**Background**

Machine builders and foundries load presses, machine tools and pallets with parts too heavy to lift by hand all day. They need a floor-mounted six-axis industrial robot arm that carries 80 kg. Drives, safety control and 200 V three-phase supply sit in a separate cabinet, which is being designed alongside.

**Goals**

- Payload 80 kg, centre of gravity up to 150 mm ahead of the tool flange and 100 mm off its axis.
- Reach 2,239 mm, from the swivel axis to the wrist centre.
- Repeatability ±0.1 mm.
- Swivel: the whole circle. Shoulder: 70° back and 135° forward from upright. Elbow: 70° below and 160° above square to the lower arm. Wrist: bend 110°, roll and tool turn 300°, each way.
- Speeds of at least 150, 125 and 140°/s for swivel, shoulder and elbow, 200°/s for wrist roll and bend, and 300°/s for the tool.
- The complete wrist, and any one wrist motor, can be exchanged on site without dismantling the rest.

**Constraints**

- Tool flange to ISO 9409-1-100-6-M8.
- The feet stand on a 600 mm square steel floor plate and take M20 screws. Connections may overhang at the rear.
- Mass at most 750 kg, liftable by crane.
- Indoors, 5 to 40 °C, three shifts a day.
- If control fails, the arm itself must arrest the swivel at rated load, full speed and full reach. Shoulder and elbow need mechanical end stops too, but there the cabinet's safe limits may brake fast moves first.
- 300 arms a year. A middle-priced product: cost matters, but not ahead of accuracy and life.

---

**What 80 kg does at full stretch**

The payload weighs 785 N. Its centre of gravity can lie hypot(185 + 150, 100) = 350 mm from the wrist centre, if I keep the flange 185 mm ahead of it. That is 275 N m at the wrist's bend axis, and under 300 with the hand's own weight.

For the reach I put the shoulder 320 mm ahead of the swivel axis, make the lower arm 870 mm long, and set the forearm axis 200 mm above the elbow with 1,030 mm to the wrist: 320 + 870 + hypot(1,030, 200) = 2,239 mm. Stretched out, the load gives 785 × 1.40 = 1,100 N m at the elbow and 785 × 2.27 = 1,780 N m at the shoulder. The arm's own weight adds an estimated 450 and 2,050 N m, so I need about 1,550 and 3,830 N m just to hold still. Every kilogram beyond the elbow counts twice.

**One open chain, with the wrist motors behind**

A parallel linkage would let the elbow motor sit at the shoulder. But its crank falls into line with the link every 180°, and the elbow must swing 230°. So the elbow has its own motor on its axis. A balancer on the shoulder would save torque, but by my estimate the motor and reducer below hold the arm without one, so I leave it out.

Motors at the wrist would be simple. Three of 6.4 kg, a metre out, add about 200 N m at the elbow, where I have 50 to spare, and they need cables through the wrist. I put them at the elbow, pointing rearward, and drive the wrist through three concentric shafts. The wrist then has no wiring.

The forearm pipe stands still and the roll reducer sits in the collar at its front end. The roll shaft therefore carries only 400/81 = 5 N m at rated torque, and the pipe can take hose brackets.

**Torque, joint by joint**

I use two sizes of bought servo motor with brake and absolute encoder: 28.6 N m for the main axes and 4.8 N m for the wrist. The reducers are bought cycloidal units whose own bearings carry the next link. I count 85 % efficiency.

- Swivel: 74/22 teeth, then 35:1, in all 118:1. The reducer limits it to 1,960 N m. 170°/s needs 3,340 rpm of the motor's 4,000.
- Shoulder: 171:1 gives 28.6 × 171 × 0.85 = 4,150 N m and 140°/s at 3,990 rpm. This motor is used to its limit both ways.
- Elbow: 125:1. The reducer's 1,600 N m is the limit, and 160°/s needs 3,330 rpm.
- Wrist roll and bend: 123:1 and 110:1, rated 400 N m, and up to 230°/s.
- Tool: 50:1, 200 N m at 350°/s, against 785 × 0.1 = 79 N m of load. A smaller motor would do, but three equal ones mean one spare.

**A whole circle, with cables through the middle**

The swivel motor stands 120 mm off the axis, so that the reducer's centre stays open. A steel sleeve of 60 mm bore takes six cables past the spinning input. The pinion hangs 137 mm below the motor's face, too far for the motor's bearings, so its hub runs in a needle bearing in the turret.

A fixed end stop would cost range. A 36 mm pin against a 24 mm finger at 223 mm radius blocks asin(30/223) = 7.7° on either side. So the finger is on a slider, which the pin pushes along a rod until it meets a crush tube at 181°. With the load's centre at the flange, I estimate 900 kg m² for the stretched arm. At 2.97 rad/s that is ½ × 900 × 2.97² = 4.0 kJ. The tube folds by 50 mm at about 85 kN and takes 4.25 kJ, which is too little once the motor's share and a load further out are counted (see the check below). The rod hands the force to the plate at its other end, which presses on the base casting, so the grey iron is not pulled. Tubes, rod, plates, slider and pin are renewed after a crash.

**Iron below, aluminium beyond the elbow**

Base, turret and lower arm are iron: grey for the base, ductile for the two that bend. The lower arm is a hollow box with 14 mm walls, cranked outward to clear the elbow. Elbow housing, pipe, wrist body and fork are A356 aluminium, since their weight loads two joints. The pipe, 120 mm outside and 102 inside, has a section modulus of 81,000 mm³. About 1,100 N m at its root gives 14 MPa.

At 300 a year, sand casting with machined seats suits all seven. It asks for 1° of draft, 3 mm of stock on machined faces, and openings that support the cores. Some of those openings then serve as hatches, closed with laser-cut sheet. A pilot centres each reducer's case and output, and one diamond pin clocks each.

**Three shafts in one pipe**

The wheels have 50, 45 and 40 teeth of module 2, the smallest nearest the motors. Each 33-tooth pinion passes the wheels before its own with at least 1 mm to spare, so any motor comes out alone. The shafts are drawn 42CrMo4 tube. Their far ends slide in splines, because 500 mm of aluminium outgrows steel by 0.3 mm over 50 K. The same splines let the wrist come off as a unit, by twelve M6 screws round the collar.

Inside the wrist, bought mitre pairs turn the corners, and three spur gears carry the tool drive along the fork. I hob the spur gears in 42CrMo4 that is already hardened and tempered to about 30 HRC, so no quench distorts them and no flank grinding is needed. Only the swivel pinion's hub is induction-hardened, because the needles run on it. The price is a lower flank limit, and the swivel pair becomes 30 mm wide. I estimate up to 380 MPa at rated torque and 660 at peak, against 760.

**Harness and grease**

Two trunks, 20 and 12 mm, enter and leave the lower arm on the joint axes, so they twist instead of being pulled. The elbow turns 130° either side of its middle. Over 0.85 m of free cable that is 153° a metre. Hub covers come in halves and the guide is open at the top, so the harness goes in made up, plugs first. A small board behind a side cover keeps the encoders' turn counters alive while the cabinet is off. Lip seals and O-rings close the grease rooms, which have plugs for changing the grease.

**Building it**

The base stands on an open trestle. The stop and swivel reducer go in, then the turret, bolted from below with twelve M16 screws through the reducer. Shoulder drive, lower arm and elbow follow. Wrist and shaft cartridge are built on the bench, joined in the pipe and bolted to the elbow. Wrist motors, harness and covers come last. The cost of this order is that changing the swivel reducer means lifting the arm off its floor plate.

**Check against the brief**

- Payload: holding still is met by calculation at the wrist, with under 300 of 400 N m at roll and bend and 79 of 200 at the tool. It isn't shown at the elbow and shoulder, with only about 3 % and 8 % in hand on an estimated arm weight. That weight has to be summed link by link; if it comes out higher, the elbow needs a larger reducer or the shoulder a larger motor. To be tested: the links' weights, the torques in motion and the tilting load on the reducers' bearings.
- Reach: met, 2,239 mm.
- Repeatability: to be tested. The tool drive has five meshes and a spline, with an estimated 1.8 minutes of arc of lost motion before the reducer's own.
- Ranges: met. Swivel ±180°, shoulder 80° back and 155° forward, elbow 80° below and 180° above, bend ±125°, roll and tool ±360°.
- Speeds: met by the motors' top speeds, 170, 140, 160, 230, 230 and 350°/s. To be tested at the shoulder with full load and reach: 3,830 N m × 2.44 rad/s / 0.85 = 11 kW, from a 6 kW motor that can give this only briefly. First its torque at 3,990 rpm and its heating over a working cycle must be checked on the maker's curves; if they fall short, a bigger one is needed.
- Exchange of wrist and motors: met. Twelve M6 screws free the wrist, and four M8 each motor, whose pinion clears the other wheels by at least 1 mm.
- Tool flange: met, with a 125 mm rim, 63 mm recess and six M8 on a 100 mm circle.
- Floor plate: met. The feet cover 444 × 516 mm and take eight M20 screws.
- Mass: met, 645 kg, with three M16 threads for lifting eyes.
- Temperature and three-shift life: to be tested. The cheek that carries the elbow reducer is the casting to watch: its fatigue stress is still to be calculated, as is the life of gears and reducers under a real duty.
- Swivel arrest: missed on paper. With the load's centre as far out as the brief allows, the arm brings about 4.3 kJ. The motor's rotor adds about ½ × 0.0065 × 349² = 400 J, so 4.7 kJ meets a tube that takes 4.25. A motor that still drives, at its peak of 72 N m, adds 72 × 118 × 0.85 × 0.05/0.223 = 1.6 kJ while the tube folds. Before release the tube must take 6.3 kJ in the same 50 mm, since a longer fold lets the motor add more. That is 126 kN on average, for which pin, slider, rod, plates, base and the joints' bearings must be strong enough, and a crash test must show that it stops a full-speed swing. The M16 screws at the rod's ends carry all of it too: 126 kN on 157 mm² is 800 MPa, so they must be of class 12.9 at least, and the tube's first peak, which is higher than the average, must stay within their proof stress of 970 MPa. The model doesn't have this stronger tube yet; it still has the one that takes 4.25 kJ.
- Shoulder and elbow stops: fitted, with limits. A shoulder block takes 80 kN × 30 mm = 2.4 kJ, while a full-speed run brings an estimated 2.9, the motor's rotor included, with the load's centre at the flange, and more with it further out. The elbow's buffers are meant for peak drive torque and a slow overrun only; 4,000 N m at 169 mm or more presses them with up to 24 kN, which their maker has yet to be asked about. Both rely on the cabinet's safe limits for faster moves, as the brief allows.
- Volume: the processes suit 300 a year. Cost: not costed.

design.py (build123d, millimetres) builds the pieces and their assembly, and ends with product, the parts list, where each made piece names the folder of its shop programs. Part 1 of 5:

FILE: design.py
"""Six-axis industrial arm, 80 kg payload, 2239 mm reach."""
import math
from functools import cache
from typing import NamedTuple

from build123d import *


# ---- Axes and pose
J2_X, J2_Z = 320, 470  # shoulder axis, ahead of the swivel axis and above the floor
ARM_LENGTH = 870
J4_Z = 200  # forearm axis above the elbow axis
FOREARM_LENGTH = 1030
HAND_LENGTH = 185
LEAN, RISE = 40, 35  # the lower arm leans back, the forearm rises

# ---- Fits and stock
STOCK = 3  # on the machined faces of castings
TIGHT = 0.04  # press fits, on the shaft
GEAR_FIT = 0.01  # off the ground bore of a gear that shares its shaft with bearings
SEAT_FIT = 0.01  # every ball bearing is C3 and is pressed on one ring only: k5 on the shaft, and it slides in H6
TIGHT_OUTSIDE = ("6201", "6812")  # these are pressed into N6, and slide on g5
DOWEL = {6: (4, 12), 8: (6, 20), 10: (8, 24)}  # diamond pins, by their heads: shank, length
DOWEL_FIT, DOWEL_PLAY, DOWEL_LAND, DOWEL_FLANK = 0.02, 0.06, 0.2, 30  # shank r6, head d9, lands as a share of the size, flanks' angle; a pin may lie 0.15 nearer its pilot or farther
SEAL_FIT = 0.1  # a lip seal's case over its seat
END_GAP = 0.2  # keeps a stack of spacers and rings from being clamped by its tolerances
SHIM_T = 1  # shims are chosen at assembly, in steps of 0.025 about this
DRAFT, PRINT = 1, 25  # a core runs on so far out of its casting
SLOPE = math.tan(math.radians(DRAFT))
THIN_SHEET, SHEET, THICK_SHEET = 1.9, 3.04, 4.76
PITCH = {3: 0.5, 4: 0.7, 5: 0.8, 6: 1, 8: 1.25, 10: 1.5, 12: 1.75, 16: 2}
TAP_DRILL = {3: 2.5, 4: 3.3, 5: 4.2, 6: 5, 8: 6.8, 10: 8.5, 12: 10.2, 16: 14}
CLEARANCE = {3: 3.4, 4: 4.5, 5: 5.5, 6: 6.6, 8: 9, 10: 11, 12: 13.5, 16: 17.5, 20: 22}
HEAD = {3: (5.5, 2.5), 4: (7, 3), 5: (8.5, 4), 6: (10, 5), 8: (13, 6), 10: (16, 8), 12: (18, 10), 16: (24, 14)}  # ISO 4762: head, key
BUTTON = {4: (7.6, 2.2, 2.5), 5: (9.5, 2.75, 3), 6: (10.5, 3.3, 4)}  # ISO 7380: head, height, key
DRILL_POINT, JIG_DRILL_POINT, REAM_STOCK = 140, 118, 0.3
KEY_W, KEY_L = 5, 14  # DIN 6885 keys of the wrist drives
KEY_SEAT, LOW_KEY_SEAT = 3, 1.9  # depth in bar and in tube
KEY_PROUD, LOW_KEY_PROUD = 2, 1.1
LEAD_ANGLE, LEAD, LONG_LEAD = 30, 1, 2.5  # lead-ins of the castings' seats; the long one eases an O-ring or a heavy reducer in
SHAFT_CLIP = {17: (16.2, 1.1, 1, 2.3, 3.8), 25: (23.9, 1.3, 1.2, 3, 4.4), 65: (62, 2.65, 2.5, 6.3, 7.8)}  # DIN 471: groove, its width, thickness, ring, eyes
BORE_CLIP = {32: (33.7, 1.3, 1.2, 3.2, 5.4), 35: (37, 1.6, 1.5, 3.4, 5.4), 47: (49.5, 1.85, 1.75, 4.4, 6.4)}  # DIN 472
SNAP_RING = {17: (16.6, 1.3, 1.2, 1.75, 0), 25: (24.5, 1.3, 1.2, 2.35, 0)}  # series WR, made for shallow grooves; they have no eyes
ZERO_PIN, ZERO_GAUGE = 6, 5  # each axis is mastered by a pin through two reamed holes, or by a gauge whose two pins enter them side by side

# ---- Motors: flange, spigot, bolt circle, shaft
MAIN_FLANGE, MAIN_FLANGE_T, MAIN_SPIGOT, MAIN_CIRCLE = 180, 22, 114.3, 200
MAIN_BODY, MAIN_LENGTH, MAIN_SHAFT, MAIN_SHAFT_L, MAIN_KEY = 196, 232, 35, 79, 10
SMALL_FLANGE, SMALL_FLANGE_T, SMALL_SPIGOT, SMALL_CIRCLE = 100, 12, 95, 115
SMALL_BODY, SMALL_LENGTH, SMALL_SHAFT, SMALL_SHAFT_L, SMALL_KEY = 172, 206, 19, 55, 6
SPIGOT_L, SPIGOT_SEAT = 3, 4

# ---- Base
FOOT_X, FOOT_Y, PLATE_Z0, PLATE_Z1 = 222, 258, 6, 40
DRUM_D, DRUM_Z = 412, 150
BOX_X, BOX_Y, BOX_Z, TUNNEL_Y, TUNNEL_Z = -425, 210, 195, 130, 132
HATCH_Y, HATCH_W, HATCH_H, HATCH_Z = -251, 156, 120, 68
PLATE_W, PLATE_H, PLATE_Z = 390, 170, 100  # connector plate
STOP_X, STOP_Z, STOP_ROD, STOP_SPAN, TRACK_Z = -236, 178, 38, 128, 146  # sliding swivel stop
STOP_PLATE_T, STOP_PLATE_Z, STOP_SINK, STOP_SCREWS = 24, 120, 4, ((-7, -45), (13, -45))  # the screws' places count from the rod
SLIDER_W, SLIDER_T, FINGER_W, CRUSH_TUBE_D, CRUSH_TUBE_WALL, CRUSH_TUBE_L = 48, 54, 24, 44.45, 2.8, 70
STOP_PIN_D, STOP_PIN_IN, STOP_PIN_OUT, STOP_PIN_R = 36, 40, 22, 223

# ---- J1 drive
J1_RING_D, J1_RING_Z, J1_SPIGOT, J1_CASE_CIRCLE, J1_NOTCH_Z = 406, 214, 340, 376, 188
J1_OUTPUT_D, J1_OUTPUT_Z0, J1_SEAT_Z, J1_BOLT_CIRCLE = 300, 130, 236, 250
J1_MODULE, J1_PINION_TEETH, J1_GEAR_TEETH, J1_REDUCTION = 2.5, 22, 74, 35
J1_GEAR_Z, J1_GEAR_W, J1_INPUT_D, J1_INPUT_Z = 250, 30, 130, 252
J1_MOTOR_ANGLE, J1_MOTOR_Z, J1_HUB_D, J1_NEEDLE_Z = 258, 402, 65, 324
SLEEVE_D, SLEEVE_BORE = 70, 60

# ---- Turret
FLANGE_D, FLANGE_Z0, FLANGE_Z1, CROWN_D, CROWN_Z = 468, 232, 266, 344, 338
TAB_ANGLES, TAB_R, LUG_ANGLES, LUG_R = (-130, -68, 68, 130), 285, (-100, -36), 243
FRAME_Y, CHEEK_D, CHEEK_Y0, CHEEK_Y1 = -45, 352, 20, 105
J2_RANGE, J3_RANGE = (-80, 155), (-80, 180)  # from upright; from square
OVERRUN, J1_ZERO_R, J2_ZERO_R, J3_ZERO_R = 2, 192, 187, 147  # the stops of shoulder and elbow touch so many degrees past each end
CRUSH_W, CRUSH_L, CRUSH_R, CRUSH_Y, CRUSH_PITCH = 44, 48, 201, 81, 22  # crush blocks of the shoulder's stops


class Reducer(NamedTuple):
    """A solid cycloidal reducer and its seats. Stations lie along the joint's axis (y)."""
    ratio: int
    motor: float  # the motor's flange
    back: float
    seat: float  # the case's flange
    flange: float  # and its other face
    front: float
    output: float
    d: float
    body: float
    output_d: float
    case_screw: int
    case_circle: float
    output_screw: int
    output_circle: float
    web: float  # where the output screws bear


J2 = Reducer(171, -32, 36, 66, 104, 160, 168, 325, 284, 250, 12, 304, 16, 200, 198)
J3 = Reducer(125, 22, 126, 156, 186, 222, 230, 238, 202, 176, 10, 220, 12, 140, 254)
INPUT_HUB, INPUT_SEAL = 50, (50, 72, 10)

# ---- Lower arm: its origin is on the shoulder axis, z along it
ARM_HUB_D, ARM_TOP_D, ARM_WALL, ARM_PARTING = 340, 244, 14, 222
ARM_WIDTHS = [(230, 110), (330, 101), (450, 99), (600, 101), (740, 108)]  # z, half width
ARM_NEAR = [(180, 109), (290, 130), (420, 153), (570, 178), (730, 192)]  # z, y of the face toward the motors
ARM_FAR = [(60, 246), (230, 266), (420, 284), (580, 295), (730, 300)]
SHOULDER_COVER_D, SHOULDER_COVER_Y, ELBOW_COVER_D, ELBOW_COVER_Y = 280, 272, 216, 310
ARM_LUG_Z, ARM_LUG_W, ARM_LUG_L, ARM_LUG_Y = 209, 70, 60, 62
BUFFER_L, BUFFER_W, BUFFER_T, BUFFER_PITCH, BUFFER_GRIP = 60, 30, 16, 36, 4
ARM_HATCH_W, ARM_HATCH_H, ARM_HATCH_Y, ARM_HATCH_Z = 112, 104, 294, 435  # on the far side
PLUG_WAY_W, PLUG_WAY_H, PLUG_WAY_WALL = 60, 42, 11  # past each hub, for the trunks' plugs

# ---- Elbow housing: its origin is on the elbow axis, x along the forearm
ELBOW_X0, ELBOW_X1, ELBOW_Y0, ELBOW_Y1, ELBOW_Z0, ELBOW_Z1 = 135, 235, -104, 148, -84, 314
BOWL_D, BOWL_Y0, BOWL_Y1 = 266, 112, 188
ELBOW_CHEEK_Y0, ELBOW_CHEEK_Y1, ELBOW_CHEEK_Z = J3.motor + 3, BOWL_Y0 + 12, 91
HAUNCH, HAUNCH_X0, HAUNCH_X1, HAUNCH_R, HAUNCH_ANGLE = 19, 94, 140, 24, 25  # the cheek flares by so much toward the box
POD_Y0, POD_Y, POD_Z0, POD_Z1, POD_WALL = 136, 224, 114, 216, 24  # the stop lug on the far side
PANEL_W, PANEL_H, PANEL_Y, PANEL_Z = 150, 144, -4, -3
BOSS_D, PIPE_X0, PIPE_SPIGOT, PIPE_CIRCLE = 216, 258, 140, 190

# ---- Wrist drives in the elbow
MODULE, PINION_TEETH, WHEEL_W = 2, 33, 12
WHEEL_TEETH = {4: 50, 5: 45, 6: 40}  # stepped, so that each pinion passes the wheels before its own
MOTOR_ANGLE = {4: 0, 5: 227, 6: 133}  # about the forearm, from the far side
WHEEL_X = {4: 196, 5: 180, 6: 164}
OUTER_D, MIDDLE_D, INNER_D = 38, 25, 17
SHAFT_STOCK = {4: (38.1, 4), 5: (25.4, 3.2), 6: (17.462, 3.2)}  # drawn tube and its wall; as a tube the twist shaft first whirls at 5500 rpm, and the fastest shaft turns at 3105
SHAFT_X = {4: (290, 771), 5: (240, 874), 6: (164, 853)}
SHAFT_KEY = {4: 308, 5: 252, 6: 175}
SPLINE_MODULE, SPLINE_RELIEF, SPLINE_PILOT, SPLINE_PLAY = 0.6, 10, 3, 0.04  # involute splines at the wrist's end of the shafts
SPLINE_TEETH = {4: 60, 5: 33, 6: 20}
SPLINE_L = {4: 16, 5: 16, 6: 14}  # the wrist's pilot guides from 18 short of home; the splines meet one by one after it, at 16, 14 and 12
SPLINE_MOUTH = {4: 42, 5: 23, 6: 15}  # the sockets' lead-ins catch a shaft that lies 2.8 off centre
BEARING = {"6003": (17, 35, 10), "6005": (25, 47, 12), "6201": (12, 32, 10), "6805": (25, 37, 7), "6809": (45, 58, 7), "6812": (60, 78, 10),
           "6903": (17, 30, 7), "6909": (45, 68, 12), "6913": (65, 90, 13), "NK65": (65, 78, 25)}
ROOT_BEARING_X, ROOT_SEAL_X, ROOT_SEAL, ROOT_RETAINER_CIRCLE = 252, 270, (65, 85, 8), 114
BEND_SEAL_X, BEND_SEAL, TWIST_SEAL_X, TWIST_SEAL = 279, (25, 37, 7), 230, (17, 28, 7)  # between the shafts, in the hubs of the roll and bend wheels

# ---- Forearm pipe and the J4 reducer in its collar
PIPE_D, PIPE_BORE, PIPE_FLANGE_D, PIPE_FLANGE_X, COLLAR_D, COLLAR_X, PIPE_X1 = 120, 102, 212, 278, 180, 758, 790
PIPE_BOSSES = (455, 555)
J4_RATIO, J4_D, J4_SPIGOT, J4_PILOT_X, J4_BACK, J4_CASE_X, J4_OUTPUT_X = 81, 174, 144, 770, 776, 815, 860
J4_CASE_CIRCLE, J4_OUTPUT_CIRCLE = 162, 114
COLLAR_WEB, COLLAR_SEAL_X, COLLAR_SEAL = (746, 762), 752, (55, 72, 8)  # they keep the grease at the reducer

# ---- Wrist: its origin is the wrist centre
NECK_X, NECK_FLANGE_D, NECK_SPIGOT, NECK_BEARING_X = J4_OUTPUT_X - FOREARM_LENGTH, 152, 80, -62
BARREL_D, BARREL_Y0, BARREL_Y1, BARREL_BORE = 116, -55, 48, 70
EAR_D, EAR_Y0, EAR_Y1, FAR_EAR_Y0, FAR_EAR_Y1 = 180, -85, -60, 53, 75
NOSE_X, NOSE_W, NOSE_D, NOSE_SCREWS, NOSE_PLATE = 130, 146, 140, 58, 12
J5_RATIO, J5_D, J5_SPIGOT, J5_FLANGE_Y, J5_CASE_CIRCLE, J5_OUTPUT_CIRCLE = 81, 168, 133, -94, 153, 86
J5_COVER_Y, J5_COVER_SPIGOT, J5_BACK = -131, 128, -110
J6_RATIO, J6_D, J6_SPIGOT, J6_CASE_CIRCLE, J6_OUTPUT_CIRCLE, J6_OUTPUT_X = 41, 132, 100, 120, 80, 169
BEVEL_TEETH, MITRE_TEETH, SPUR_TEETH, SPUR_Y = 30, 20, 24, 80
IDLER_X, LAST_SHAFT_X = MODULE * SPUR_TEETH, 2 * MODULE * SPUR_TEETH
CROSS_SHAFT_Y, CROSS_KEYS, CROSS_BEARINGS = (14, 95.5), (23.5, 86), (38, 67)
NECK_SEAL, EAR_SEAL, EAR_SEAL_Y = (45, 60, 7), (60, 72, 8), 56
IDLER_STUB, IDLER_STUB_L, IDLER_WASHER = 10, 7, (15, 5.3, 1.2)
TRUNNION_SPIGOT, TRUNNION_CIRCLE, RETAINER_CIRCLE, GEAR_COVER_Y = 36, 46, 42, 100
TOOL_D, TOOL_CIRCLE, TOOL_RECESS, TOOL_SPIGOT = 125, 100, 63, 50  # ISO 9409-1-100-6-M8

# ---- Backup board behind the side cover
BOARD_W, BOARD_H, BOARD_T, BOARD_INSET, BOARD_DROP, STANDOFF_L = 90, 60, 1.6, 5, 4, 10
BOARD_PLUG, CELL_HOLDER, HOLDER_PEG = (38, 0), (24, 16), 2.64
HOLDER_PEGS = [(CELL_HOLDER[0] - 2.75, CELL_HOLDER[1] - 6), (CELL_HOLDER[0] - 49.25, CELL_HOLDER[1] + 6)]


class Socket(NamedTuple):
    """A MIL-DTL-5015 wall receptacle on the connector plate."""
    y: float
    d: float
    flange: float
    pitch: float


POWER_SOCKET, ENCODER_SOCKET = Socket(70, 63.5, 69.9, 55.6), Socket(-20, 50.8, 57.2, 44.5)  # shells 40 and 32

# ---- Harness
POWER_TRUNK, ENCODER_TRUNK, TRUNK_PITCH, MAIN_LEAD, WRIST_LEAD, ENCODER_LEAD = 20, 12, 18, 13, 9, 6
RISERS = [(MAIN_LEAD, -1, -19), (ENCODER_LEAD, 13, -14), (MAIN_LEAD, -17, -8), (ENCODER_LEAD, 20, -2), (POWER_TRUNK, -7, 14), (ENCODER_TRUNK, 11, 16)]  # up the swivel's sleeve: diameter, x, y
GROMMET_HOLE, HUB_BUSH_HOLE, BUSH_Z, CLAMP_Y = 50, 76, (306, 326), 252
JUNCTION_X, JUNCTION_Y, JUNCTION_H = (152, 218), (142, 220), 58

X, Y, Z = Vector(1, 0, 0), Vector(0, 1, 0), Vector(0, 0, 1)
CUT = Mode.SUBTRACT


def spigot(d):
    """A pilot's clearance comes off the shaft, and grows with its size."""
    return round(0.9995 * d - 0.02, 2)


def seat_fit(bearing):
    return -SEAT_FIT if bearing in TIGHT_OUTSIDE else SEAT_FIT


def journal(bearing):
    return BEARING[bearing][0] + seat_fit(bearing)


def housing(bearing):
    return BEARING[bearing][1] + seat_fit(bearing)


# ---- Sketches and features
def across(axis, station):
    """The plane square to an axis. Its coordinates are the other two, in the order x, y, z."""
    return {"x": Plane.YZ.offset(station), "y": Plane.XZ.offset(-station), "z": Plane.XY.offset(station)}[axis]


def point(axis, station, u=0.0, v=0.0):
    return across(axis, station).from_local_coords((u, v, 0))


def polar(r, angle, about=(0, 0)):
    return about[0] + r * math.cos(math.radians(angle)), about[1] + r * math.sin(math.radians(angle))


def swung(corners, angle, about=(0, 0)):
    c, s = polar(1, angle)
    return [(about[0] + u * c - v * s, about[1] + u * s + v * c, *r) for u, v, *r in corners]


def mirrored(half):
    """An outline from its half on one side of the first axis."""
    return half + [(u, -v, *r) for u, v, *r in reversed(half)]


def rect(u0, u1, v0, v1, r=0):
    return [(u0, v0, r), (u1, v0, r), (u1, v1, r), (u0, v1, r)]


def centred(w, h, r=0, at=(0, 0)):
    return rect(at[0] - w / 2, at[0] + w / 2, at[1] - h / 2, at[1] + h / 2, r)


def outline(plane, corners):
    """A sketch through corners (u, v) or (u, v, radius)."""
    area = sum(a[0] * b[1] - b[0] * a[1] for a, b in zip(corners, corners[1:] + corners[:1]))
    with BuildSketch(plane) as sketch:
        Polygon(*[c[:2] for c in (corners if area > 0 else corners[::-1])], align=None)
        for u, v, *r in corners:
            if r and r[0]:
                fillet(sketch.vertices().sort_by_distance((u, v, 0))[0], r[0])
    return sketch.sketch


def circle(plane, d, at=(0, 0)):
    with BuildSketch(plane) as sketch, Locations(at):
        Circle(d / 2)
    return sketch.sketch


def raised(sketch, axis, length, edge, draft, mode):
    way = {"x": X, "y": Y, "z": Z}[axis]
    solid = extrude(sketch, amount=abs(length), dir=way * math.copysign(1, length), taper=draft, mode=Mode.PRIVATE)
    if edge:
        ends = solid.faces().filter_by(Axis((0, 0, 0), way))
        solid = solid.fillet(edge, ends.edges())
    add(solid, mode=mode)


def block(axis, start, end, corners, edge=0, draft=0, mode=Mode.ADD):
    """Extrudes an outline along an axis, with its rims rounded by edge."""
    raised(outline(across(axis, start), corners), axis, end - start, edge, draft, mode)


def barrel(axis, start, end, d, at=(0, 0), edge=0, draft=0, mode=Mode.ADD):
    raised(circle(across(axis, start), d, at), axis, end - start, edge, draft, mode)


def turned(axis, profile, at=(0, 0), mode=Mode.ADD):
    """Revolves a closed profile of (diameter, station) or (diameter, station, radius) about an axis."""
    way, out = {"x": (X, Y), "y": (Y, X), "z": (Z, X)}[axis]
    centre = point(axis, 0, *at)
    section = outline(Plane(centre, x_dir=out, z_dir=out.cross(way)), [(d / 2, s, *r) for d, s, *r in profile])
    revolve(section, Axis(centre, way), mode=mode)


def stepped(start, *steps, bore=False, chamfer=0.5):
    """The outside or the bore of a turned piece from steps (diameter, end), with its edges broken."""
    side, line, before = -1 if bore else 1, [], None
    for k, (d, end) in enumerate(steps):
        after = steps[k + 1][0] if k + 1 < len(steps) else None
        for other, station, way in ((before, start, 1), (after, end, -1)):
            broken = d and (other is None or side * (d - other) > 3 * chamfer)
            line += [(d - side * 2 * chamfer, station), (d, station + way * chamfer)][::way] if broken else [(d, station)]
        start, before = end, d
    return line


def eased(line, d, length=3):
    """Draws the chamfer at the upper end of a seal's track out into a lead-in for the lip."""
    k = max(k for k, p in enumerate(line) if p[0] == d)
    end = line[k + 1][1]
    return line[:k] + [(d, end - length), (d - length, end)] + line[k + 2:]


class Round(NamedTuple):
    """A turned shape along z: both lines run upward."""
    outside: list
    inside: list = []

    @property
    def span(self):
        return self.outside[0][1], self.outside[-1][1]

    @property
    def profile(self):
        return self.outside + (self.inside[::-1] or [(0, self.outside[-1][1]), (0, self.outside[0][1])])


class Holes(NamedTuple):
    places: list  # on the face
    way: Vector  # out of the face
    d: float
    depth: float
    thread: float = 0  # its length
    through: bool = False
    sink: tuple = ()  # counterbore: diameter, depth
    reamed: bool = False


def ring(axis, station, d, count, first=0.0, at=(0, 0)):
    return [point(axis, station, *polar(d / 2, first + 360 * k / count, at)) for k in range(count)]


def spots(axis, station, places):
    return [point(axis, station, u, v) for u, v in places]


def grid(us, vs):
    return [(u, v) for u in us for v in vs]


def tapped(places, way, size, length, through=False):
    return Holes(places, way, size, length if through else length + 3 * PITCH[size], length, through)


def clear(places, way, size, depth, sink=()):
    return Holes(places, way, CLEARANCE[size], depth, through=True, sink=sink)


def moved(holes, by):
    """The places of a pattern, shifted out of their face."""
    return [p + holes.way * by for p in holes.places]


def drill(*patterns):
    cutters = []
    for h in patterns:
        core = TAP_DRILL[h.d] if h.thread and h.thread < h.depth else h.d
        line = [(h.sink[0], 1), (h.sink[0], -h.sink[1]), (h.d, -h.sink[1])] if h.sink else [(h.d, 1)]
        line += [(h.d, -h.thread), (core, -h.thread)] if core != h.d else []
        end, angle = h.depth + h.through, DRILL_POINT
        if h.reamed and not h.through:
            line, core, angle = line + [(core, -end)], core - REAM_STOCK, JIG_DRILL_POINT
        line += [(core, -end), (0, -end - (not h.through) * core / 2 / math.tan(math.radians(angle / 2))), (0, 1)]
        cutter = revolve(outline(Plane.XZ, [(d / 2, z) for d, z in line]), Axis.Z, mode=Mode.PRIVATE)
        cutters += [cutter.moved(Plane(p, z_dir=h.way).location) for p in h.places]
    if cutters:
        add(cutters, mode=CUT)


class Dowel(NamedTuple):
    """A diamond pin that clocks a joint on its pilot. Its shank is pressed into one piece, up to the shoulder. Its head stands out toward way, fills a blind hole in the other piece,
    and is relieved along outward, the line from the pilot."""
    place: Vector
    way: Vector
    outward: Vector
    d: float
    shank: float
    length: float

    @property
    def hole(self):
        return Holes([self.place], self.way, self.shank, self.length / 2 + 1, reamed=True)

    @property
    def mate(self):
        return Holes([self.place], -self.way, self.d, self.length / 2, reamed=True)


def dowel(axis, station, circle_d, angle, way, d, at=(0, 0)):
    return Dowel(point(axis, station, *polar(circle_d / 2, angle, at)), way, point(axis, 0, *polar(1, angle)), d, *DOWEL[d])


def radial(axis, station, outside, angle):
    """A place on a round face, and the way out of it."""
    return [point(axis, station, *polar(outside / 2, angle))], point(axis, 0, *polar(1, angle))


class Groove(NamedTuple):
    """A circlip's groove in a shaft or bore of that size; the clip lies on the wall at face, and the groove runs on toward way."""
    size: int
    face: float
    way: int = 1
    snap: bool = False  # for a snap ring

    @property
    def inside(self):
        return self.size in BORE_CLIP

    @property
    def sizes(self):
        return (SNAP_RING if self.snap else SHAFT_CLIP | BORE_CLIP)[self.size]

    @property
    def d(self):
        return self.sizes[0]

    @property
    def span(self):
        return sorted((self.face, self.face + self.way * self.sizes[1]))


class Seat(NamedTuple):
    """A machined round seat or face: all metal within d, from the floor out to the top, is cut away."""
    axis: str
    floor: float
    top: float
    d: float
    cored: float  # the casting has no metal to cut inside this diameter
    at: tuple = (0, 0)
    lead: float = 0  # depth of the lead-in at the top

    @property
    def profile(self):
        mouth = self.d + 2 * self.lead * math.tan(math.radians(LEAD_ANGLE))
        return [(mouth, self.top), (self.d, self.top + math.copysign(self.lead, self.floor - self.top)), (self.d, self.floor)][not self.lead:]


class Pad(NamedTuple):
    """A machined pad of any outline."""
    axis: str
    floor: float
    top: float
    corners: list


def machine(*cuts):
    with BuildPart() as chips:
        for cut in cuts:
            if isinstance(cut, Seat):
                turned(cut.axis, [(0, cut.top), *cut.profile, (0, cut.floor)], cut.at)
            else:
                block(cut.axis, cut.floor, cut.top, cut.corners)
    add(chips.part, mode=CUT)


def half_tooth(module, teeth, backlash, r):
    """The half angle of a 20 degree involute tooth at a radius."""
    pitch, pressure = module * teeth / 2, math.radians(20)
    there = math.acos(min(pitch * math.cos(pressure) / r, 1))
    return (math.pi * module / 2 - backlash) / (2 * pitch) + math.tan(pressure) - pressure - math.tan(there) + there


def flank(module, teeth, backlash):
    """(radius, half angle of the tooth) from root to tip."""
    pitch = module * teeth / 2
    base, root, tip = pitch * math.cos(math.radians(20)), pitch - 1.25 * module, pitch + module
    low = max(base, root)
    radii = [root] * (root < base) + [low + (tip - low) * (k / 4) ** 1.5 for k in range(5)]
    return [(r, half_tooth(module, teeth, backlash, r)) for r in radii]


# At the motors' rated torque the flanks bear 230 to 380 MPa, and 400 to 660 at their peak; this steel endures 760
BACKLASH, WRIST_BACKLASH, MITRE_BACKLASH = 0.09, 0.04, 0.02  # off each gear's tooth; the spur gears run on fixed centres, the mitre gears are shimmed


def tooth_gaps(module, teeth, start, end, backlash=BACKLASH):
    """Cuts spur teeth into the blank; one tooth lies on +x."""
    side = [polar(r, math.degrees(a) - 180 / teeth) for r, a in flank(module, teeth, backlash)]
    other, radial = [(u, -v) for u, v in side], len(side) - 5
    with BuildSketch(Plane.XY.offset(start - 1)) as gap:
        with BuildLine():
            for line in (side, other):
                Spline(line[radial:])
            Polyline(*side[radial::-1], *other[:radial + 1])
            Polyline(side[-1], (side[-1][0] + 1, side[-1][1]), (other[-1][0] + 1, other[-1][1]), other[-1])
        make_face()
    cutter = extrude(gap.sketch, amount=end - start + 2, dir=Z, mode=Mode.PRIVATE)
    add([cutter.rotate(Axis.Z, (k + 0.5) * 360 / teeth) for k in range(teeth)], mode=CUT)


def spline_steps(axis, start, end):
    """The steps of a male spline: a neck that lets the hob run out, the teeth, and a pilot that finds the socket."""
    teeth = SPLINE_TEETH[axis]
    root = round(SPLINE_MODULE * (teeth - 2.5) - 0.1, 1)
    return [(root, start), (tip(SPLINE_MODULE, teeth), end), (root, end + SPLINE_PILOT)]


def spline_broach(axis):
    """The outline of the broach for the socket of that axis's shaft; one tooth lies on +x."""
    teeth = SPLINE_TEETH[axis]
    side = [(r, math.degrees(half_tooth(SPLINE_MODULE, teeth, 0, r))) for r in (SPLINE_MODULE * (teeth / 2 + height) for height in (-0.85, -0.35, 0.35, 1.2))]
    return [polar(r, 360 * k / teeth + s * a) for k in range(teeth) for s in (-1, 1) for r, a in side[::-s]]


def spline_mouth(axis, bore, angle=LEAD_ANGLE):
    """The depth of the lead-in to a socket of that bore."""
    return (SPLINE_MOUTH[axis] - bore) / 2 / math.tan(math.radians(angle))


def meshed(turn, teeth, direction, other_teeth):
    """The turn of a gear that meshes with one turned by so much, and lies in that direction from it."""
    return direction + 180 - (180 - (direction - turn) * teeth) / other_teeth


def keyway(bore, start, end, width=KEY_W, proud=KEY_PROUD):
    block("z", start, end, rect(0, bore / 2 + proud + 0.2, -width / 2, width / 2), mode=CUT)


def key_shape(radius, middle, width, length, height, mode=Mode.ADD):
    """A round-ended key, or its seat, on the +x side of a shaft along z."""
    with BuildSketch(Plane.YZ.offset(radius)) as sketch, Locations((0, middle)):
        SlotOverall(length, width, rotation=90)
    extrude(sketch.sketch, amount=height, mode=mode)


def disc(axis, start, end, d, edge=0):
    """A cast round on a level axis. Both faces are drafted from the parting z = 0, and the rim at its end is rounded by edge."""
    lean = d * SLOPE
    with BuildPart() as solid:
        turned(axis, [(0, start - 0.5), (d, start - 0.5), (d, end + 0.5, edge), (0, end + 0.5)])
        block("y" if axis == "x" else "x", -d, d, [(start, 0), (start + lean, d), (end - lean, d), (end, 0), (end - lean, -d), (start + lean, -d)], mode=Mode.INTERSECT)
    add(solid.part)


def cored(outside, *rooms):
    with BuildPart() as casting:
        add(outside)
        add(rooms, mode=CUT)
    return casting.part


# ---- Base
CORNERS = grid((1, -1), (1, -1))
FOOT_PADS = [rect(*sorted((sx * 140, sx * 216)), *sorted((sy * 145, sy * 252)), 16) for sx, sy in CORNERS]
FLOOR_BOLTS = clear(spots("z", PLATE_Z1, [(sx * x, sy * y) for sx, sy in CORNERS for x, y in ((192, 166), (162, 228))]), Z, 20, PLATE_Z1, (36, 2))
FLOOR_DOWELS = Holes(spots("z", PLATE_Z1, grid([200], (228, -228))), Z, 12, PLATE_Z1, through=True, reamed=True)
JACK_HOLES = tapped(spots("z", PLATE_Z1, grid((112, -112), (215, -215))), Z, 10, PLATE_Z1 - PLATE_Z0, True)
J1_CASE_HOLES = tapped(ring("z", DRUM_Z, J1_CASE_CIRCLE, 16, 11.25), Z, 12, 25)
J1_CASE_DOWEL = dowel("z", DRUM_Z, J1_CASE_CIRCLE, 0, Z, 10)
PLATE_HOLES = tapped(spots("x", BOX_X, grid((-183, -61, 61, 183), (PLATE_Z - 74, PLATE_Z + 74))), -X, 6, 12)
HATCH_HOLES = tapped(spots("y", HATCH_Y, grid((-66, 66), (HATCH_Z - 48, HATCH_Z + 48))), -Y, 5, 11)
STOP_PLATE_HOLES = [tapped(spots("y", s * STOP_SPAN, swung(STOP_SCREWS, 0, (STOP_X, STOP_Z))), Y * s, 10, 24) for s in (-1, 1)]
BASE_EARTH_HOLES = tapped(spots("x", -298, grid([158], (125, 85))), -X, 6, 12)
BASE_TOP = [Seat("z", DRUM_Z, DRUM_Z + STOCK, DRUM_D + 2, J1_SPIGOT - 2 * STOCK), Seat("z", DRUM_Z - 25, DRUM_Z, J1_SPIGOT, J1_SPIGOT - 2 * STOCK, lead=LONG_LEAD)]
STOP_SLOTS = [Pad("z", STOP_PLATE_Z, BOX_Z, rect(STOP_X - 53, STOP_X + 42, *sorted((s * STOP_SPAN, s * (STOP_SPAN + STOP_PLATE_T + END_GAP))), 10)) for s in (-1, 1)]
STOP_TRACK = Pad("z", TRACK_Z, TRACK_Z + 2, centred(SLIDER_T + 3, 2 * STOP_SPAN + 24, 10, (STOP_X - 1, 0)))
BASE_UNDER = [Pad("z", 0, -STOCK, rect(p[0][0] - 1, p[2][0] + 1, p[0][1] - 1, p[2][1] + 1, 17)) for p in FOOT_PADS]


@cache
def base_outside():
    with BuildPart() as base:
        box = mirrored([(BOX_X, BOX_Y, 6), (-298, BOX_Y, 16), (-233, TUNNEL_Y, 12), (-120, TUNNEL_Y)])
        block("z", PLATE_Z0, BOX_Z, box, edge=4, draft=DRAFT)
        block("x", BOX_X, BOX_X + 12, rect(6 - BOX_Y, BOX_Y - 6, PLATE_Z0, BOX_Z - 4, 4))  # a core keeps the connector plate's face upright
        block("y", -BOX_Y - 1, BOX_Y + 1, [(-284, BOX_Z + 5), (-231, TUNNEL_Z, 8), (-100, TUNNEL_Z), (-100, BOX_Z + 5)], mode=CUT)
        side = [(-300, 80), (-300, 200), (-FOOT_X, 205, 10), (-FOOT_X, FOOT_Y, 14), (-135, FOOT_Y, 16), (-90, 225, 12), (90, 225, 12),
                (125, FOOT_Y, 16), (FOOT_X, FOOT_Y, 24), (FOOT_X, 128, 12), (200, 88, 20)]
        block("z", PLATE_Z0, PLATE_Z1, mirrored(side), edge=3, draft=2 * DRAFT)
        block("y", HATCH_Y, -150, centred(HATCH_W, HATCH_H, 5, (0, HATCH_Z)))
        for pad in FOOT_PADS:
            block("z", PLATE_Z0 + 1, -STOCK, pad, draft=2)
        # The bed of the swivel stop: the slider's track and the wall behind it, on whose ends the stop plates bear
        block("y", -STOP_SPAN - STOCK, STOP_SPAN + STOCK, rect(STOP_X - 46, STOP_X + 32, STOP_PLATE_Z - 8, BOX_Z))
        block("y", -STOP_SPAN - STOCK, STOP_SPAN + STOCK, swung([(-33, TRACK_Z + 2, 3), (32, TRACK_Z + 2), (32, BOX_Z + 5), (-33, BOX_Z + 5)], 0, (STOP_X, 0)), mode=CUT)
        turned("z", [(0, PLATE_Z0), (DRUM_D + 24, PLATE_Z0), (DRUM_D + 22, PLATE_Z1 - 0.5, 3), (DRUM_D + 5, PLATE_Z1 - 0.5, 5), (DRUM_D, DRUM_Z + STOCK), (0, DRUM_Z + STOCK)])
    return base.part


@cache
def base_room():
    """Open below, behind and at the hatch."""
    with BuildPart() as room:
        bore = J1_SPIGOT - 2 * STOCK
        turned("z", [(0, -PRINT), (374, -PRINT), (380, PLATE_Z0), (380, 92, 12), (J1_SPIGOT + 4, 112), (J1_SPIGOT + 4, DRUM_Z - 24), (bore, DRUM_Z - 24), (bore, DRUM_Z + STOCK), (bore - 4, DRUM_Z + PRINT), (0, DRUM_Z + PRINT)])
        block("x", -330, -130, rect(16 - TUNNEL_Y, TUNNEL_Y - 16, 20, TUNNEL_Z - 18, 12))
        block("x", BOX_X + 22, -298, rect(16 - BOX_Y, BOX_Y - 16, 21, BOX_Z - 16, 12), edge=8)
        block("x", BOX_X - PRINT, -380, centred(PLATE_W - 44, PLATE_H - 44, 12, (0, PLATE_Z)))
        block("y", HATCH_Y - PRINT, -160, centred(HATCH_W - 46, HATCH_H - 44, 12, (0, HATCH_Z - BOARD_DROP)))
    return room.part


def make_base():
    with BuildPart() as base:
        add(cored(base_outside(), base_room()))
        machine(*BASE_TOP, *STOP_SLOTS, STOP_TRACK, *BASE_UNDER)
        drill(FLOOR_BOLTS, FLOOR_DOWELS, JACK_HOLES, J1_CASE_HOLES, J1_CASE_DOWEL.hole, PLATE_HOLES, HATCH_HOLES, *STOP_PLATE_HOLES, BASE_EARTH_HOLES)
    return base.part


# ---- Turret
J1_MOTOR = polar(J1_MODULE * (J1_PINION_TEETH + J1_GEAR_TEETH) / 2, J1_MOTOR_ANGLE)
SHOULDER = (J2_X, J2_Z)
J1_SEAL = (J1_HUB_D, 85, 10)
J1_BOLT_ANGLES = [J1_MOTOR_ANGLE + 120 * group + a for group in range(3) for a in (30, 50, 70, 90)]
J1_BOLT_HOLES = tapped(spots("z", J1_SEAT_Z, [polar(J1_BOLT_CIRCLE / 2, a) for a in J1_BOLT_ANGLES]), -Z, 16, 28)
J1_OUTPUT_DOWEL, J2_CASE_DOWEL = dowel("z", J1_SEAT_Z, J1_BOLT_CIRCLE, J1_MOTOR_ANGLE - 120, -Z, 10), dowel("y", J2.seat, J2.case_circle, 0, Y, 10, SHOULDER)
J1_MOTOR_HOLES = tapped(ring("z", J1_MOTOR_Z, MAIN_CIRCLE, 4, 45, J1_MOTOR), Z, 12, 20, True)
J2_MOTOR_HOLES = tapped(ring("y", J2.motor, MAIN_CIRCLE, 4, 45, SHOULDER), -Y, 12, 22)
J2_CASE_HOLES = tapped(ring("y", J2.seat, J2.case_circle, 16, 11.25, SHOULDER), Y, J2.case_screw, 24)
J2_PORTS = Holes(spots("y", FRAME_Y + 20, [(J2_X + sx * 55, J2_Z + sz * 106) for sx, sz in CORNERS]), -Y, 10, J2.back - 4 - FRAME_Y - 20, 14, True)  # grease
J1_PORT = Holes(spots("z", CROWN_Z, [polar(130, 150)]), Z, 10, 18, 18, True)  # lets the old grease out; the new goes in low on the reducer
TAB_HOLES = clear(spots("z", FLANGE_Z0 + 18, [polar(TAB_R - 18, a) for a in TAB_ANGLES]), Z, 8, 18)  # for limit-switch dogs
LIFTING_PAD = (CHEEK_Y0 + 1, 58, 194)  # from, to and top
LIFTING_HOLES = [tapped([Vector(J2_X - 45, sum(LIFTING_PAD[:2]) / 2, J2_Z + LIFTING_PAD[2])], Z, 16, 30),  # for three DIN 580 eyebolts round the folded arm's centre of gravity
                 tapped(spots("z", FLANGE_Z1, [polar(210, a) for a in (110, -152)]), Z, 16, FLANGE_Z1 - FLANGE_Z0, True)]
TURRET_ZERO_HOLES = [Holes([Vector(-J1_ZERO_R, 0, FLANGE_Z1)], Z, ZERO_PIN, FLANGE_Z1 - FLANGE_Z0, through=True, reamed=True),
                     Holes([Vector(J2_X, LIFTING_PAD[0], J2_Z + J2_ZERO_R)], -Y, ZERO_PIN, LIFTING_PAD[1] - LIFTING_PAD[0], through=True, reamed=True)]
GUIDE_SCREWS = [(x, 118) for x in (-28, 28)]
GUIDE_HOLES = tapped(spots("z", CROWN_Z, GUIDE_SCREWS), Z, 6, 11)
SHOULDER_STOPS, STOP_BACK = [(90 - J2_RANGE[1] - OVERRUN, -1), (90 - J2_RANGE[0] + OVERRUN, 1)], ARM_LUG_W / 2 + CRUSH_L  # where the arm's lug points as it strikes, and with which side
CRUSH_SEATS = [Plane(point("y", CRUSH_Y, *swung([(CRUSH_R, side * STOP_BACK)], angle, SHOULDER)[0]), x_dir=Y, z_dir=point("y", 0, *polar(1, angle - side * 90))) for angle, side in SHOULDER_STOPS]
CRUSH_SCREWS = grid((CRUSH_PITCH / 2, -CRUSH_PITCH / 2), [0])
CRUSH_HOLES = [tapped([seat.from_local_coords(p) for p in CRUSH_SCREWS], seat.z_dir, 6, 14) for seat in CRUSH_SEATS]
MOTOR_PAD = centred(MAIN_FLANGE + 6, MAIN_FLANGE + 6, 18)
MOTOR_FACE = centred(MAIN_FLANGE + 8, MAIN_FLANGE + 8, 19)


def motor_seats(axis, face, way, at, seal, core):
    """Face, spigot and seal seat for a main motor; way points from the casting to the motor."""
    return [Pad(axis, face, face + way * STOCK, swung(MOTOR_FACE, 0, at)), Seat(axis, face - way * SPIGOT_SEAT, face, MAIN_SPIGOT, core, at, LEAD),
            Seat(axis, face - way * (SPIGOT_SEAT + 2 + seal[2]), face - way * SPIGOT_SEAT, seal[1], core, at, LEAD)]


def case_seats(r, rim, outside, at):
    return [Seat("y", rim, rim + STOCK, outside + 2, r.d - 4, at), Seat("y", r.seat, rim, r.d + 2, r.body - 6, at), Seat("y", r.seat - 15, r.seat, r.body, r.body - 6, at, LONG_LEAD)]


def case_room(r, rim, at, waist):
    """The cored room of a reducer and its input gear."""
    turned("y", [(0, r.motor - PRINT), (INPUT_CORE, r.motor - PRINT), (INPUT_CORE, r.motor + 26), (waist, r.motor + 26, 10), (waist, r.back - 4), (r.body - 6, r.back - 4, 4),
                 (r.body - 6, r.seat + STOCK), (r.d - 4, r.seat + STOCK), (r.d - 4, rim + PRINT), (0, rim + PRINT)], at)


TURRET_UNDER = [Seat("z", J1_SEAT_Z, FLANGE_Z0 - 1, J1_OUTPUT_D, 200, lead=LONG_LEAD), Seat("z", FLANGE_Z0 + STOP_PIN_IN, FLANGE_Z0 - 1, STOP_PIN_D, 0, (STOP_PIN_R, 0), LONG_LEAD)]
PINION_CORE, INPUT_CORE, NEEDLE_TOP = 70, INPUT_SEAL[1] - 8, J1_NEEDLE_Z + BEARING["NK65"][2]
TURRET_TOP = motor_seats("z", J1_MOTOR_Z, 1, J1_MOTOR, J1_SEAL, PINION_CORE)
NEEDLE_SEATS = [Seat("z", NEEDLE_TOP, TURRET_TOP[2].floor, 81, PINION_CORE, J1_MOTOR), Seat("z", J1_NEEDLE_Z, NEEDLE_TOP, BEARING["NK65"][1], PINION_CORE, J1_MOTOR, LEAD)]
SLEEVE_SEAT = Seat("z", CROWN_Z + 1, CROWN_Z - 34, SLEEVE_D, SLEEVE_D - 6, lead=LONG_LEAD)
TURRET_NEAR = motor_seats("y", J2.motor, -1, SHOULDER, INPUT_SEAL, INPUT_CORE)
TURRET_FAR = case_seats(J2, CHEEK_Y1, CHEEK_D, SHOULDER)


@cache
def turret_outside():
    with BuildPart() as turret:
        # The cheek: a ribbed frame round the motor, and the bowl of the reducer behind it
        frame = [(-60, 128, 12), (112, 128, 12), (144, 92, 12), (144, -86, 20), (-98, -218), (-250, -218), (-250, -68, 20), (-168, 68, 30)]
        block("y", FRAME_Y, CHEEK_Y0 + 2, swung(frame, 0, SHOULDER), edge=3)
        recess = [(-55, 116, 8), (104, 116, 10), (130, 86, 10), (130, -79, 10), (66, -114, 10), (-216, -114, 8), (-216, -40, 10), (-156, 60, 20)]
        block("y", FRAME_Y - 5, FRAME_Y + 20, swung(recess, 0, SHOULDER), edge=3, mode=CUT)
        block("y", FRAME_Y - 5, 6, swung([(-152, -128), (36, -128, 12), (-84, -194, 10), (-152, -194)], 0, SHOULDER), edge=4, mode=CUT)
        block("y", J2.motor - STOCK, -10, swung(MOTOR_PAD, 0, SHOULDER))
        block("x", J2_X + 140, J2_X + 153, rect(FRAME_Y - 1, 8, J2_Z - 6, J2_Z + 40, 3), edge=2)  # a pad in two steps
        block("x", J2_X + 138, J2_X + 148, rect(FRAME_Y + 1, 6, J2_Z + 30, J2_Z + 86, 3), edge=1.5)
        web = [(-240, -218), (-100, -218), (20, -165), (0, 0), (-130, 90), (-240, -60, 30)]
        block("y", CHEEK_Y0 - 4, CHEEK_Y1 - 8, swung(web, 0, SHOULDER), edge=5)
        (front, _), (rear, _) = SHOULDER_STOPS
        block("y", ARM_LUG_Y - 7, CHEEK_Y1, swung(rect(130, 260, -70, STOP_BACK + 2), rear, SHOULDER), mode=CUT)  # way for the arm's lug
        turned("y", [(0, CHEEK_Y0), (CHEEK_D, CHEEK_Y0, 5), (CHEEK_D, CHEEK_Y1 + STOCK), (0, CHEEK_Y1 + STOCK)], SHOULDER)
        turned("y", [(0, CHEEK_Y0 - 3), (CHEEK_D - 26, CHEEK_Y0 - 3, 2), (CHEEK_D - 24, CHEEK_Y0 + 1), (0, CHEEK_Y0 + 1)], SHOULDER)  # a step round the frame
        block("y", *LIFTING_PAD[:2], swung([(-86, 140), (36, 140), (36, LIFTING_PAD[2], 5), (-86, LIFTING_PAD[2], 5)], 0, SHOULDER), edge=3)
        # Shoulder stops, which carry the crush blocks
        block("y", 52, CHEEK_Y1 - 1, swung([(140, -STOP_BACK), (CRUSH_R + CRUSH_W / 2, -STOP_BACK, 3), (180, -STOP_BACK - 75), (125, -STOP_BACK - 60)], front, SHOULDER), edge=2)
        block("y", 50, CHEEK_Y1 - 1, swung([(150, STOP_BACK), (232, STOP_BACK, 4), (232, STOP_BACK + 30, 4), (150, STOP_BACK + 30)], rear, SHOULDER), edge=2)
        # Flange and crown
        turned("z", [(0, FLANGE_Z0), (FLANGE_D, FLANGE_Z0, 3), (FLANGE_D, FLANGE_Z1, 4), (CROWN_D, FLANGE_Z1, 6), (CROWN_D, CROWN_Z, 6), (0, CROWN_Z)])
        for angle in TAB_ANGLES:
            block("z", FLANGE_Z0 + 0.5, FLANGE_Z0 + 18, swung(rect(215, TAB_R, -29, 29, 5), angle), edge=2)
        for angle in LUG_ANGLES:
            block("z", FLANGE_Z0 + 1, FLANGE_Z1 + 4, swung(rect(195, LUG_R, -26, 26, 6), angle), edge=2)
        for angle, half in ((-118, 22), (-53, 14)):
            block("z", FLANGE_Z1 - 5, CROWN_Z - 3, swung(rect(150, 180, -half, half, 5), angle), edge=2)
        barrel("z", FLANGE_Z0, FLANGE_Z0 + STOP_PIN_IN + 7, 2 * STOP_PIN_D, (STOP_PIN_R, 0), edge=2)  # boss of the stop pin
        # Pedestal of the swivel motor
        turned("z", [(0, CROWN_Z - 10), (102, CROWN_Z - 10), (102, 362, 12), (168, J1_MOTOR_Z - 19), (0, J1_MOTOR_Z - 19)], J1_MOTOR)
        block("z", J1_MOTOR_Z - 20, J1_MOTOR_Z + STOCK, swung(MOTOR_PAD, 0, J1_MOTOR), edge=2)
        block("y", J1_MOTOR[1] - 90, J1_MOTOR[1] - 30, swung([(-55, -19), (-22, -36, 4), (22, -36, 4), (55, -19)], 0, (J1_MOTOR[0], J1_MOTOR_Z)), edge=2)
        block("y", J1_MOTOR[1] - 9, J1_MOTOR[1] + 9, rect(J1_MOTOR[0], J1_MOTOR[0] + 76, CROWN_Z - 5, J1_MOTOR_Z - 15), edge=2)
    return turret.part


@cache
def turret_rooms():
    """The pockets behind the web, the swivel's gear room, and the room of the shoulder reducer."""
    with BuildPart() as web:
        block("y", 26, CHEEK_Y1 + PRINT, swung([(-224, -114, 8), (-144, -114, 5), (-144, -190, 8), (-76, -184, 6), (-72, -166, 6), (-126, -126, 30), (-151, -88, 8), (-224, -88, 8)], 0, SHOULDER), edge=4)
        block("y", -7, 36, swung([(-226, -112, 8), (-128, -112, 8), (-160, -40, 30), (-158, 36, 6), (-226, -66, 8)], 0, SHOULDER), edge=5)
    with BuildPart() as swivel:
        turned("z", [(0, FLANGE_Z0 - PRINT), (200, FLANGE_Z0 - PRINT), (200, 282), (314, 282, 8), (314, CROWN_Z - 18, 8), (104, CROWN_Z - 18, 5), (96, CROWN_Z - 33),
                     (SLEEVE_SEAT.cored, CROWN_Z - 33), (SLEEVE_SEAT.cored, CROWN_Z + PRINT), (0, CROWN_Z + PRINT)])
        barrel("z", J1_GEAR_Z - 6, J1_MOTOR_Z + PRINT, PINION_CORE, J1_MOTOR, edge=4)
    with BuildPart() as shoulder:
        case_room(J2, CHEEK_Y1, SHOULDER, 170)
        barrel("y", 2, J2.seat, 216, SHOULDER, edge=8)
    return web.part, swivel.part, shoulder.part


def make_turret():
    with BuildPart() as turret:
        add(cored(turret_outside(), *turret_rooms()))
        machine(*TURRET_UNDER, SLEEVE_SEAT, *TURRET_TOP, *NEEDLE_SEATS, *TURRET_NEAR, *TURRET_FAR)
        drill(J1_BOLT_HOLES, J1_MOTOR_HOLES, J2_MOTOR_HOLES, J2_CASE_HOLES, J2_PORTS, J1_PORT, TAB_HOLES, GUIDE_HOLES, J1_OUTPUT_DOWEL.hole, J2_CASE_DOWEL.hole, *LIFTING_HOLES, *TURRET_ZERO_HOLES, *CRUSH_HOLES)
    return turret.part


# ---- Lower arm
ELBOW_AXIS = (0, ARM_LENGTH)
ARM_HUBS = [(J2, (0, 0), ARM_NEAR[0][1], SHOULDER_COVER_D, SHOULDER_COVER_Y), (J3, ELBOW_AXIS, ARM_NEAR[-1][1], ELBOW_COVER_D, ELBOW_COVER_Y)]

J2_OUTPUT_HOLES = clear(ring("y", J2.web, J2.output_circle, 12, 15), Y, J2.output_screw, J2.web - J2.output)
J3_OUTPUT_HOLES = clear(ring("y", J3.web, J3.output_circle, 12, 15, ELBOW_AXIS), Y, J3.output_screw, J3.web - J3.output)
SHOULDER_COVER_HOLES = tapped(ring("y", SHOULDER_COVER_Y, SHOULDER_COVER_D - 22, 6), Y, 6, 11)
ELBOW_COVER_HOLES = tapped(ring("y", ELBOW_COVER_Y, ELBOW_COVER_D - 22, 6, 0, ELBOW_AXIS), Y, 6, 11)
ARM_PORTS = [tapped(spots("y", r.web - 6, [(s * r.output_circle / 5, at[1]) for s in (1, -1)]), Y, 10, r.web - 12 - r.output, True) for r, at, *_ in ARM_HUBS]  # grease
ARM_PAD = (0, 425, 143)  # x, z and face of the equipment pad
DRESS_PAD, ARM_HUB_LUG = rect(-124, -92, 572, 648, 4), (179, -88)  # a pad for a dress pack; radius and angle of the lug under the hub
J2_OUTPUT_DOWEL, J3_OUTPUT_DOWEL = (dowel("y", r.output, r.output_circle, 0, -Y, 10, at) for r, at, *_ in ARM_HUBS)
ARM_ZERO_HOLES = [Holes([Vector(0, y, z)], -Y, ZERO_PIN, 8, reamed=True) for y, z in ((ARM_LUG_Y, J2_ZERO_R), (ARM_NEAR[-1][1], ARM_LENGTH - J3_ZERO_R))]
ARM_HATCH_HOLES = tapped(spots("y", ARM_HATCH_Y, [(sx * (ARM_HATCH_W / 2 - 10), ARM_HATCH_Z + sz * (ARM_HATCH_H / 2 - 10)) for sx, sz in CORNERS]), Y, 5, 11)
# Past each end of the elbow's range a buffer lies flat on the elbow's stop lug: the elbow's angle there, and the middle of the buffer's seat and the way it faces in the elbow's x and z
ELBOW_STOPS = [(J3_RANGE[0] - OVERRUN, (200, POD_Z0 - BUFFER_T), 90), (J3_RANGE[1] + OVERRUN, (ELBOW_X0 + STOCK - BUFFER_T, 169), 0)]
ARM_STOPS = [(swung([seat], angle, ELBOW_AXIS)[0], angle + facing) for angle, seat, facing in ELBOW_STOPS]
ELBOW_BUFFER_Y = POD_Y - BUFFER_W / 2
BUFFER_SEATS = [Plane(point("y", ELBOW_BUFFER_Y, *at), x_dir=Y + out * SLOPE, z_dir=out - Y * SLOPE) for at, facing in ARM_STOPS for out in [point("y", 0, *polar(1, facing))]]  # as cast, with their draft
BUFFER_SCREWS = grid([0], (BUFFER_PITCH / 2, -BUFFER_PITCH / 2))
BUFFER_HOLES = [tapped([seat.from_local_coords(p) for p in BUFFER_SCREWS], seat.z_dir, 6, 14) for seat in BUFFER_SEATS]
ARM_EARTH_HOLE = tapped([Vector(-J3.output_circle / 2, J3.web, ARM_LENGTH)], Y, 6, 12)
ARM_NEAR_SEATS = [Seat("y", r.output, r.output - 5, r.output_d, r.output_circle - 40, at, LONG_LEAD) for r, at, *_ in ARM_HUBS]
ARM_FAR_SEATS = [Seat("y", y, y + STOCK, d + 2, d - 44, at) for _, at, _, d, y in ARM_HUBS]
ARM_SCREW_SEATS = [Seat("y", r.web, r.web + STOCK, d - 52, r.output_circle - 40, at) for r, at, _, d, _ in ARM_HUBS]
SHOULDER_WAY_Y, ELBOW_WAY_Y = J2.web + 2 + PLUG_WAY_H, J3.web + 2 + PLUG_WAY_H  # roofs of the plugs' ways
GATE_FLAT = Pad("y", ARM_PARTING + 42, ARM_NEAR[-1][1], rect(-30, 30, ARM_LENGTH + ARM_TOP_D / 2 - 0.7, ARM_LENGTH + ARM_TOP_D / 2 + 36, 10))  # where the ingate is milled off


def arm_plan(y, inset):
    """The arm seen along its axes: two hubs and the waisted flanks between them."""
    foot, head = polar(ARM_HUB_D / 2 - inset, 20), polar(ARM_TOP_D / 2 - inset, -8, ELBOW_AXIS)
    side = [foot, *[(w - inset, z) for z, w in ARM_WIDTHS], head]
    with BuildSketch(across("y", y)) as plan:
        with BuildLine():
            for s in (1, -1):
                Spline([(s * x, z) for x, z in side], tangents=[polar(1, 90 + s * 20), polar(1, 90 - s * 8)])
            ThreePointArc(foot, (0, inset - ARM_HUB_D / 2), (-foot[0], foot[1]))
            ThreePointArc(head, (0, ARM_LENGTH + ARM_TOP_D / 2 - inset), (-head[0], head[1]))
        make_face()
    return plan.sketch


def arm_crank(inset):
    """The arm seen from the front: it is cranked outward toward the elbow."""
    near, far = [(y + inset, z) for z, y in ARM_NEAR], [(y - inset, z) for z, y in ARM_FAR]
    with BuildSketch(across("x", -200)) as crank:
        with BuildLine():
            for line in (near, far):
                Spline(line, tangents=[(0, 1), (0, 1)])
            for end, z in ((0, -200), (-1, ARM_LENGTH + 200)):
                Polyline(near[end], (near[end][0], z), (far[end][0], z), far[end])
        make_face()
    return crank.sketch


@cache
def arm_body(inset):
    with BuildPart() as body:
        loft([arm_plan(ARM_PARTING + step, inset + SLOPE * abs(step)) for step in (-120, 0, 120)], ruled=True)
        extrude(arm_crank(inset), amount=400, dir=X, mode=Mode.INTERSECT)
        fillet([e for e in body.edges() if min(abs((e @ t).Y - ARM_PARTING) for t in (0, 0.5, 1)) > 1 and abs((e % 0.5).X) < 0.999 or e.length > 350 and abs((e @ 0.5).Y - ARM_PARTING) > 1], 7)
    return body.part


def astride(near, corners, edge):
    """A lug across the arm's parting, drafted both ways."""
    for end in (near, ARM_PARTING + 6):
        half = extrude(outline(across("y", ARM_PARTING), corners), amount=abs(end - ARM_PARTING), dir=Y * math.copysign(1, end - ARM_PARTING), taper=DRAFT, mode=Mode.PRIVATE)
        add(half.fillet(edge, half.faces().sort_by(Axis.Y)[0 if end == near else -1].edges()))


@cache
def arm_outside():
    with BuildPart() as arm:
        add(arm_body(0))
        for _, at, _, d, y in ARM_HUBS:
            barrel("y", y + STOCK, ARM_PARTING + 5, d, at, draft=-2)
        block("y", 135, ARM_LUG_Y, centred(ARM_LUG_W + 2 * SLOPE * (135 - CRUSH_Y), ARM_LUG_L, 3, (0, ARM_LUG_Z)), edge=1.5, draft=DRAFT)
        block("y", 170, ARM_PAD[2], centred(70, 42, 6, ARM_PAD[:2]), edge=2, draft=2 * DRAFT)
        for at, facing in ARM_STOPS:
            astride(POD_Y - BUFFER_W - 1, swung(rect(-32, SLOPE * (ARM_PARTING - ELBOW_BUFFER_Y), -BUFFER_L / 2 - 2, BUFFER_L / 2 + 2, 2), facing, at), 1)
        astride(186, DRESS_PAD, 2)
        block("y", 112, 150, swung(rect(160, ARM_HUB_LUG[0], -22, 22, 4), ARM_HUB_LUG[1]), edge=2)
        block("y", ARM_HATCH_Y, ARM_HATCH_Y - 20, centred(ARM_HATCH_W, ARM_HATCH_H, 8, (0, ARM_HATCH_Z)), draft=-2)
        half = PLUG_WAY_W / 2 + PLUG_WAY_WALL
        block("y", ELBOW_WAY_Y + PLUG_WAY_WALL, ELBOW_WAY_Y - 8, rect(-half, half, 686, 790, 12), draft=-2)  # a hump over the plugs' way
    return arm.part


@cache
def arm_room():
    """The cable way from hub to hub."""
    with BuildPart() as room:
        add(arm_body(ARM_WALL))
        for r, at, near, _, _ in ARM_HUBS:
            barrel("y", near - 5, r.web + 2, r.body + 44, at, mode=CUT)
        for r, at, near, d, y in ARM_HUBS:
            barrel("y", y - 22, y + 5, d + 2, at, mode=CUT)
        for r, at, near, d, y in ARM_HUBS:
            dish = r.output_circle - 40
            turned("y", [(0, r.web - 6), (dish - 8, r.web - 6), (dish + 4, r.web + 2), (d - 44, r.web + 2, 3), (d - 44, y + STOCK), (d - 50, y + STOCK + PRINT), (0, y + STOCK + PRINT)], at)
        block("y", CLAMP_Y, ARM_HATCH_Y + PRINT, centred(ARM_HATCH_W - 34, ARM_HATCH_H - 34, 12, (0, ARM_HATCH_Z)), draft=2 * DRAFT)
        block("z", 100, 175, rect(-PLUG_WAY_W / 2, PLUG_WAY_W / 2, SHOULDER_WAY_Y - 24, SHOULDER_WAY_Y, 8))
        block("x", -PLUG_WAY_W / 2, PLUG_WAY_W / 2, [(ELBOW_WAY_Y - 28, 680), (ELBOW_WAY_Y - 20, 680), (ELBOW_WAY_Y, 714, 20), (ELBOW_WAY_Y, 800), (ELBOW_WAY_Y - 28, 800)], edge=3)
    return room.part


@cache
def arm_pockets():
    """For the outputs of both reducers."""
    with BuildPart() as pockets:
        for r, at, near, _, _ in ARM_HUBS:
            dish = r.output_circle - 40
            turned("y", [(0, near - PRINT), (r.body + 8, near - PRINT), (r.body + 12, near), (r.body + 8, r.output - 4, 3), (dish, r.output - 4), (dish - 4, r.output + 6), (0, r.output + 6)], at)
    return pockets.solids().sort_by(Axis.Z)


def make_lower_arm():
    with BuildPart() as arm:
        add(cored(arm_outside(), arm_room(), *arm_pockets()))
        machine(*ARM_NEAR_SEATS, *ARM_FAR_SEATS, *ARM_SCREW_SEATS, GATE_FLAT)
        drill(J2_OUTPUT_HOLES, J3_OUTPUT_HOLES, SHOULDER_COVER_HOLES, ELBOW_COVER_HOLES, ARM_HATCH_HOLES, ARM_EARTH_HOLE, *ARM_PORTS, *BUFFER_HOLES,
              J2_OUTPUT_DOWEL.hole, J3_OUTPUT_DOWEL.hole, *ARM_ZERO_HOLES)
    return arm.part


# ---- Elbow housing
FOREARM_AXIS = (0, J4_Z)
WRIST_MOTORS = {k: polar(MODULE * (PINION_TEETH + WHEEL_TEETH[k]) / 2, a, FOREARM_AXIS) for k, a in MOTOR_ANGLE.items()}
SMALL_PAD = centred(SMALL_FLANGE + 2, SMALL_FLANGE + 2, 10)
JUNCTION_SCREWS = [(JUNCTION_X[0] + 9, JUNCTION_Y[1] - 30), (JUNCTION_X[1] - 9, JUNCTION_Y[0] + 12)]
J3_MOTOR_HOLES = tapped(ring("y", J3.motor, MAIN_CIRCLE, 4, 45), -Y, 12, 22)
J3_CASE_HOLES = tapped(ring("y", J3.seat, J3.case_circle, 16, 11.25), Y, J3.case_screw, 20)
WRIST_MOTOR_HOLES = tapped([p for at in WRIST_MOTORS.values() for p in ring("x", ELBOW_X0, SMALL_CIRCLE, 4, 45, at)], -X, 8, 15)
PIPE_HOLES = tapped(ring("x", PIPE_X0, PIPE_CIRCLE, 16, 11.25, FOREARM_AXIS), X, 8, 20)
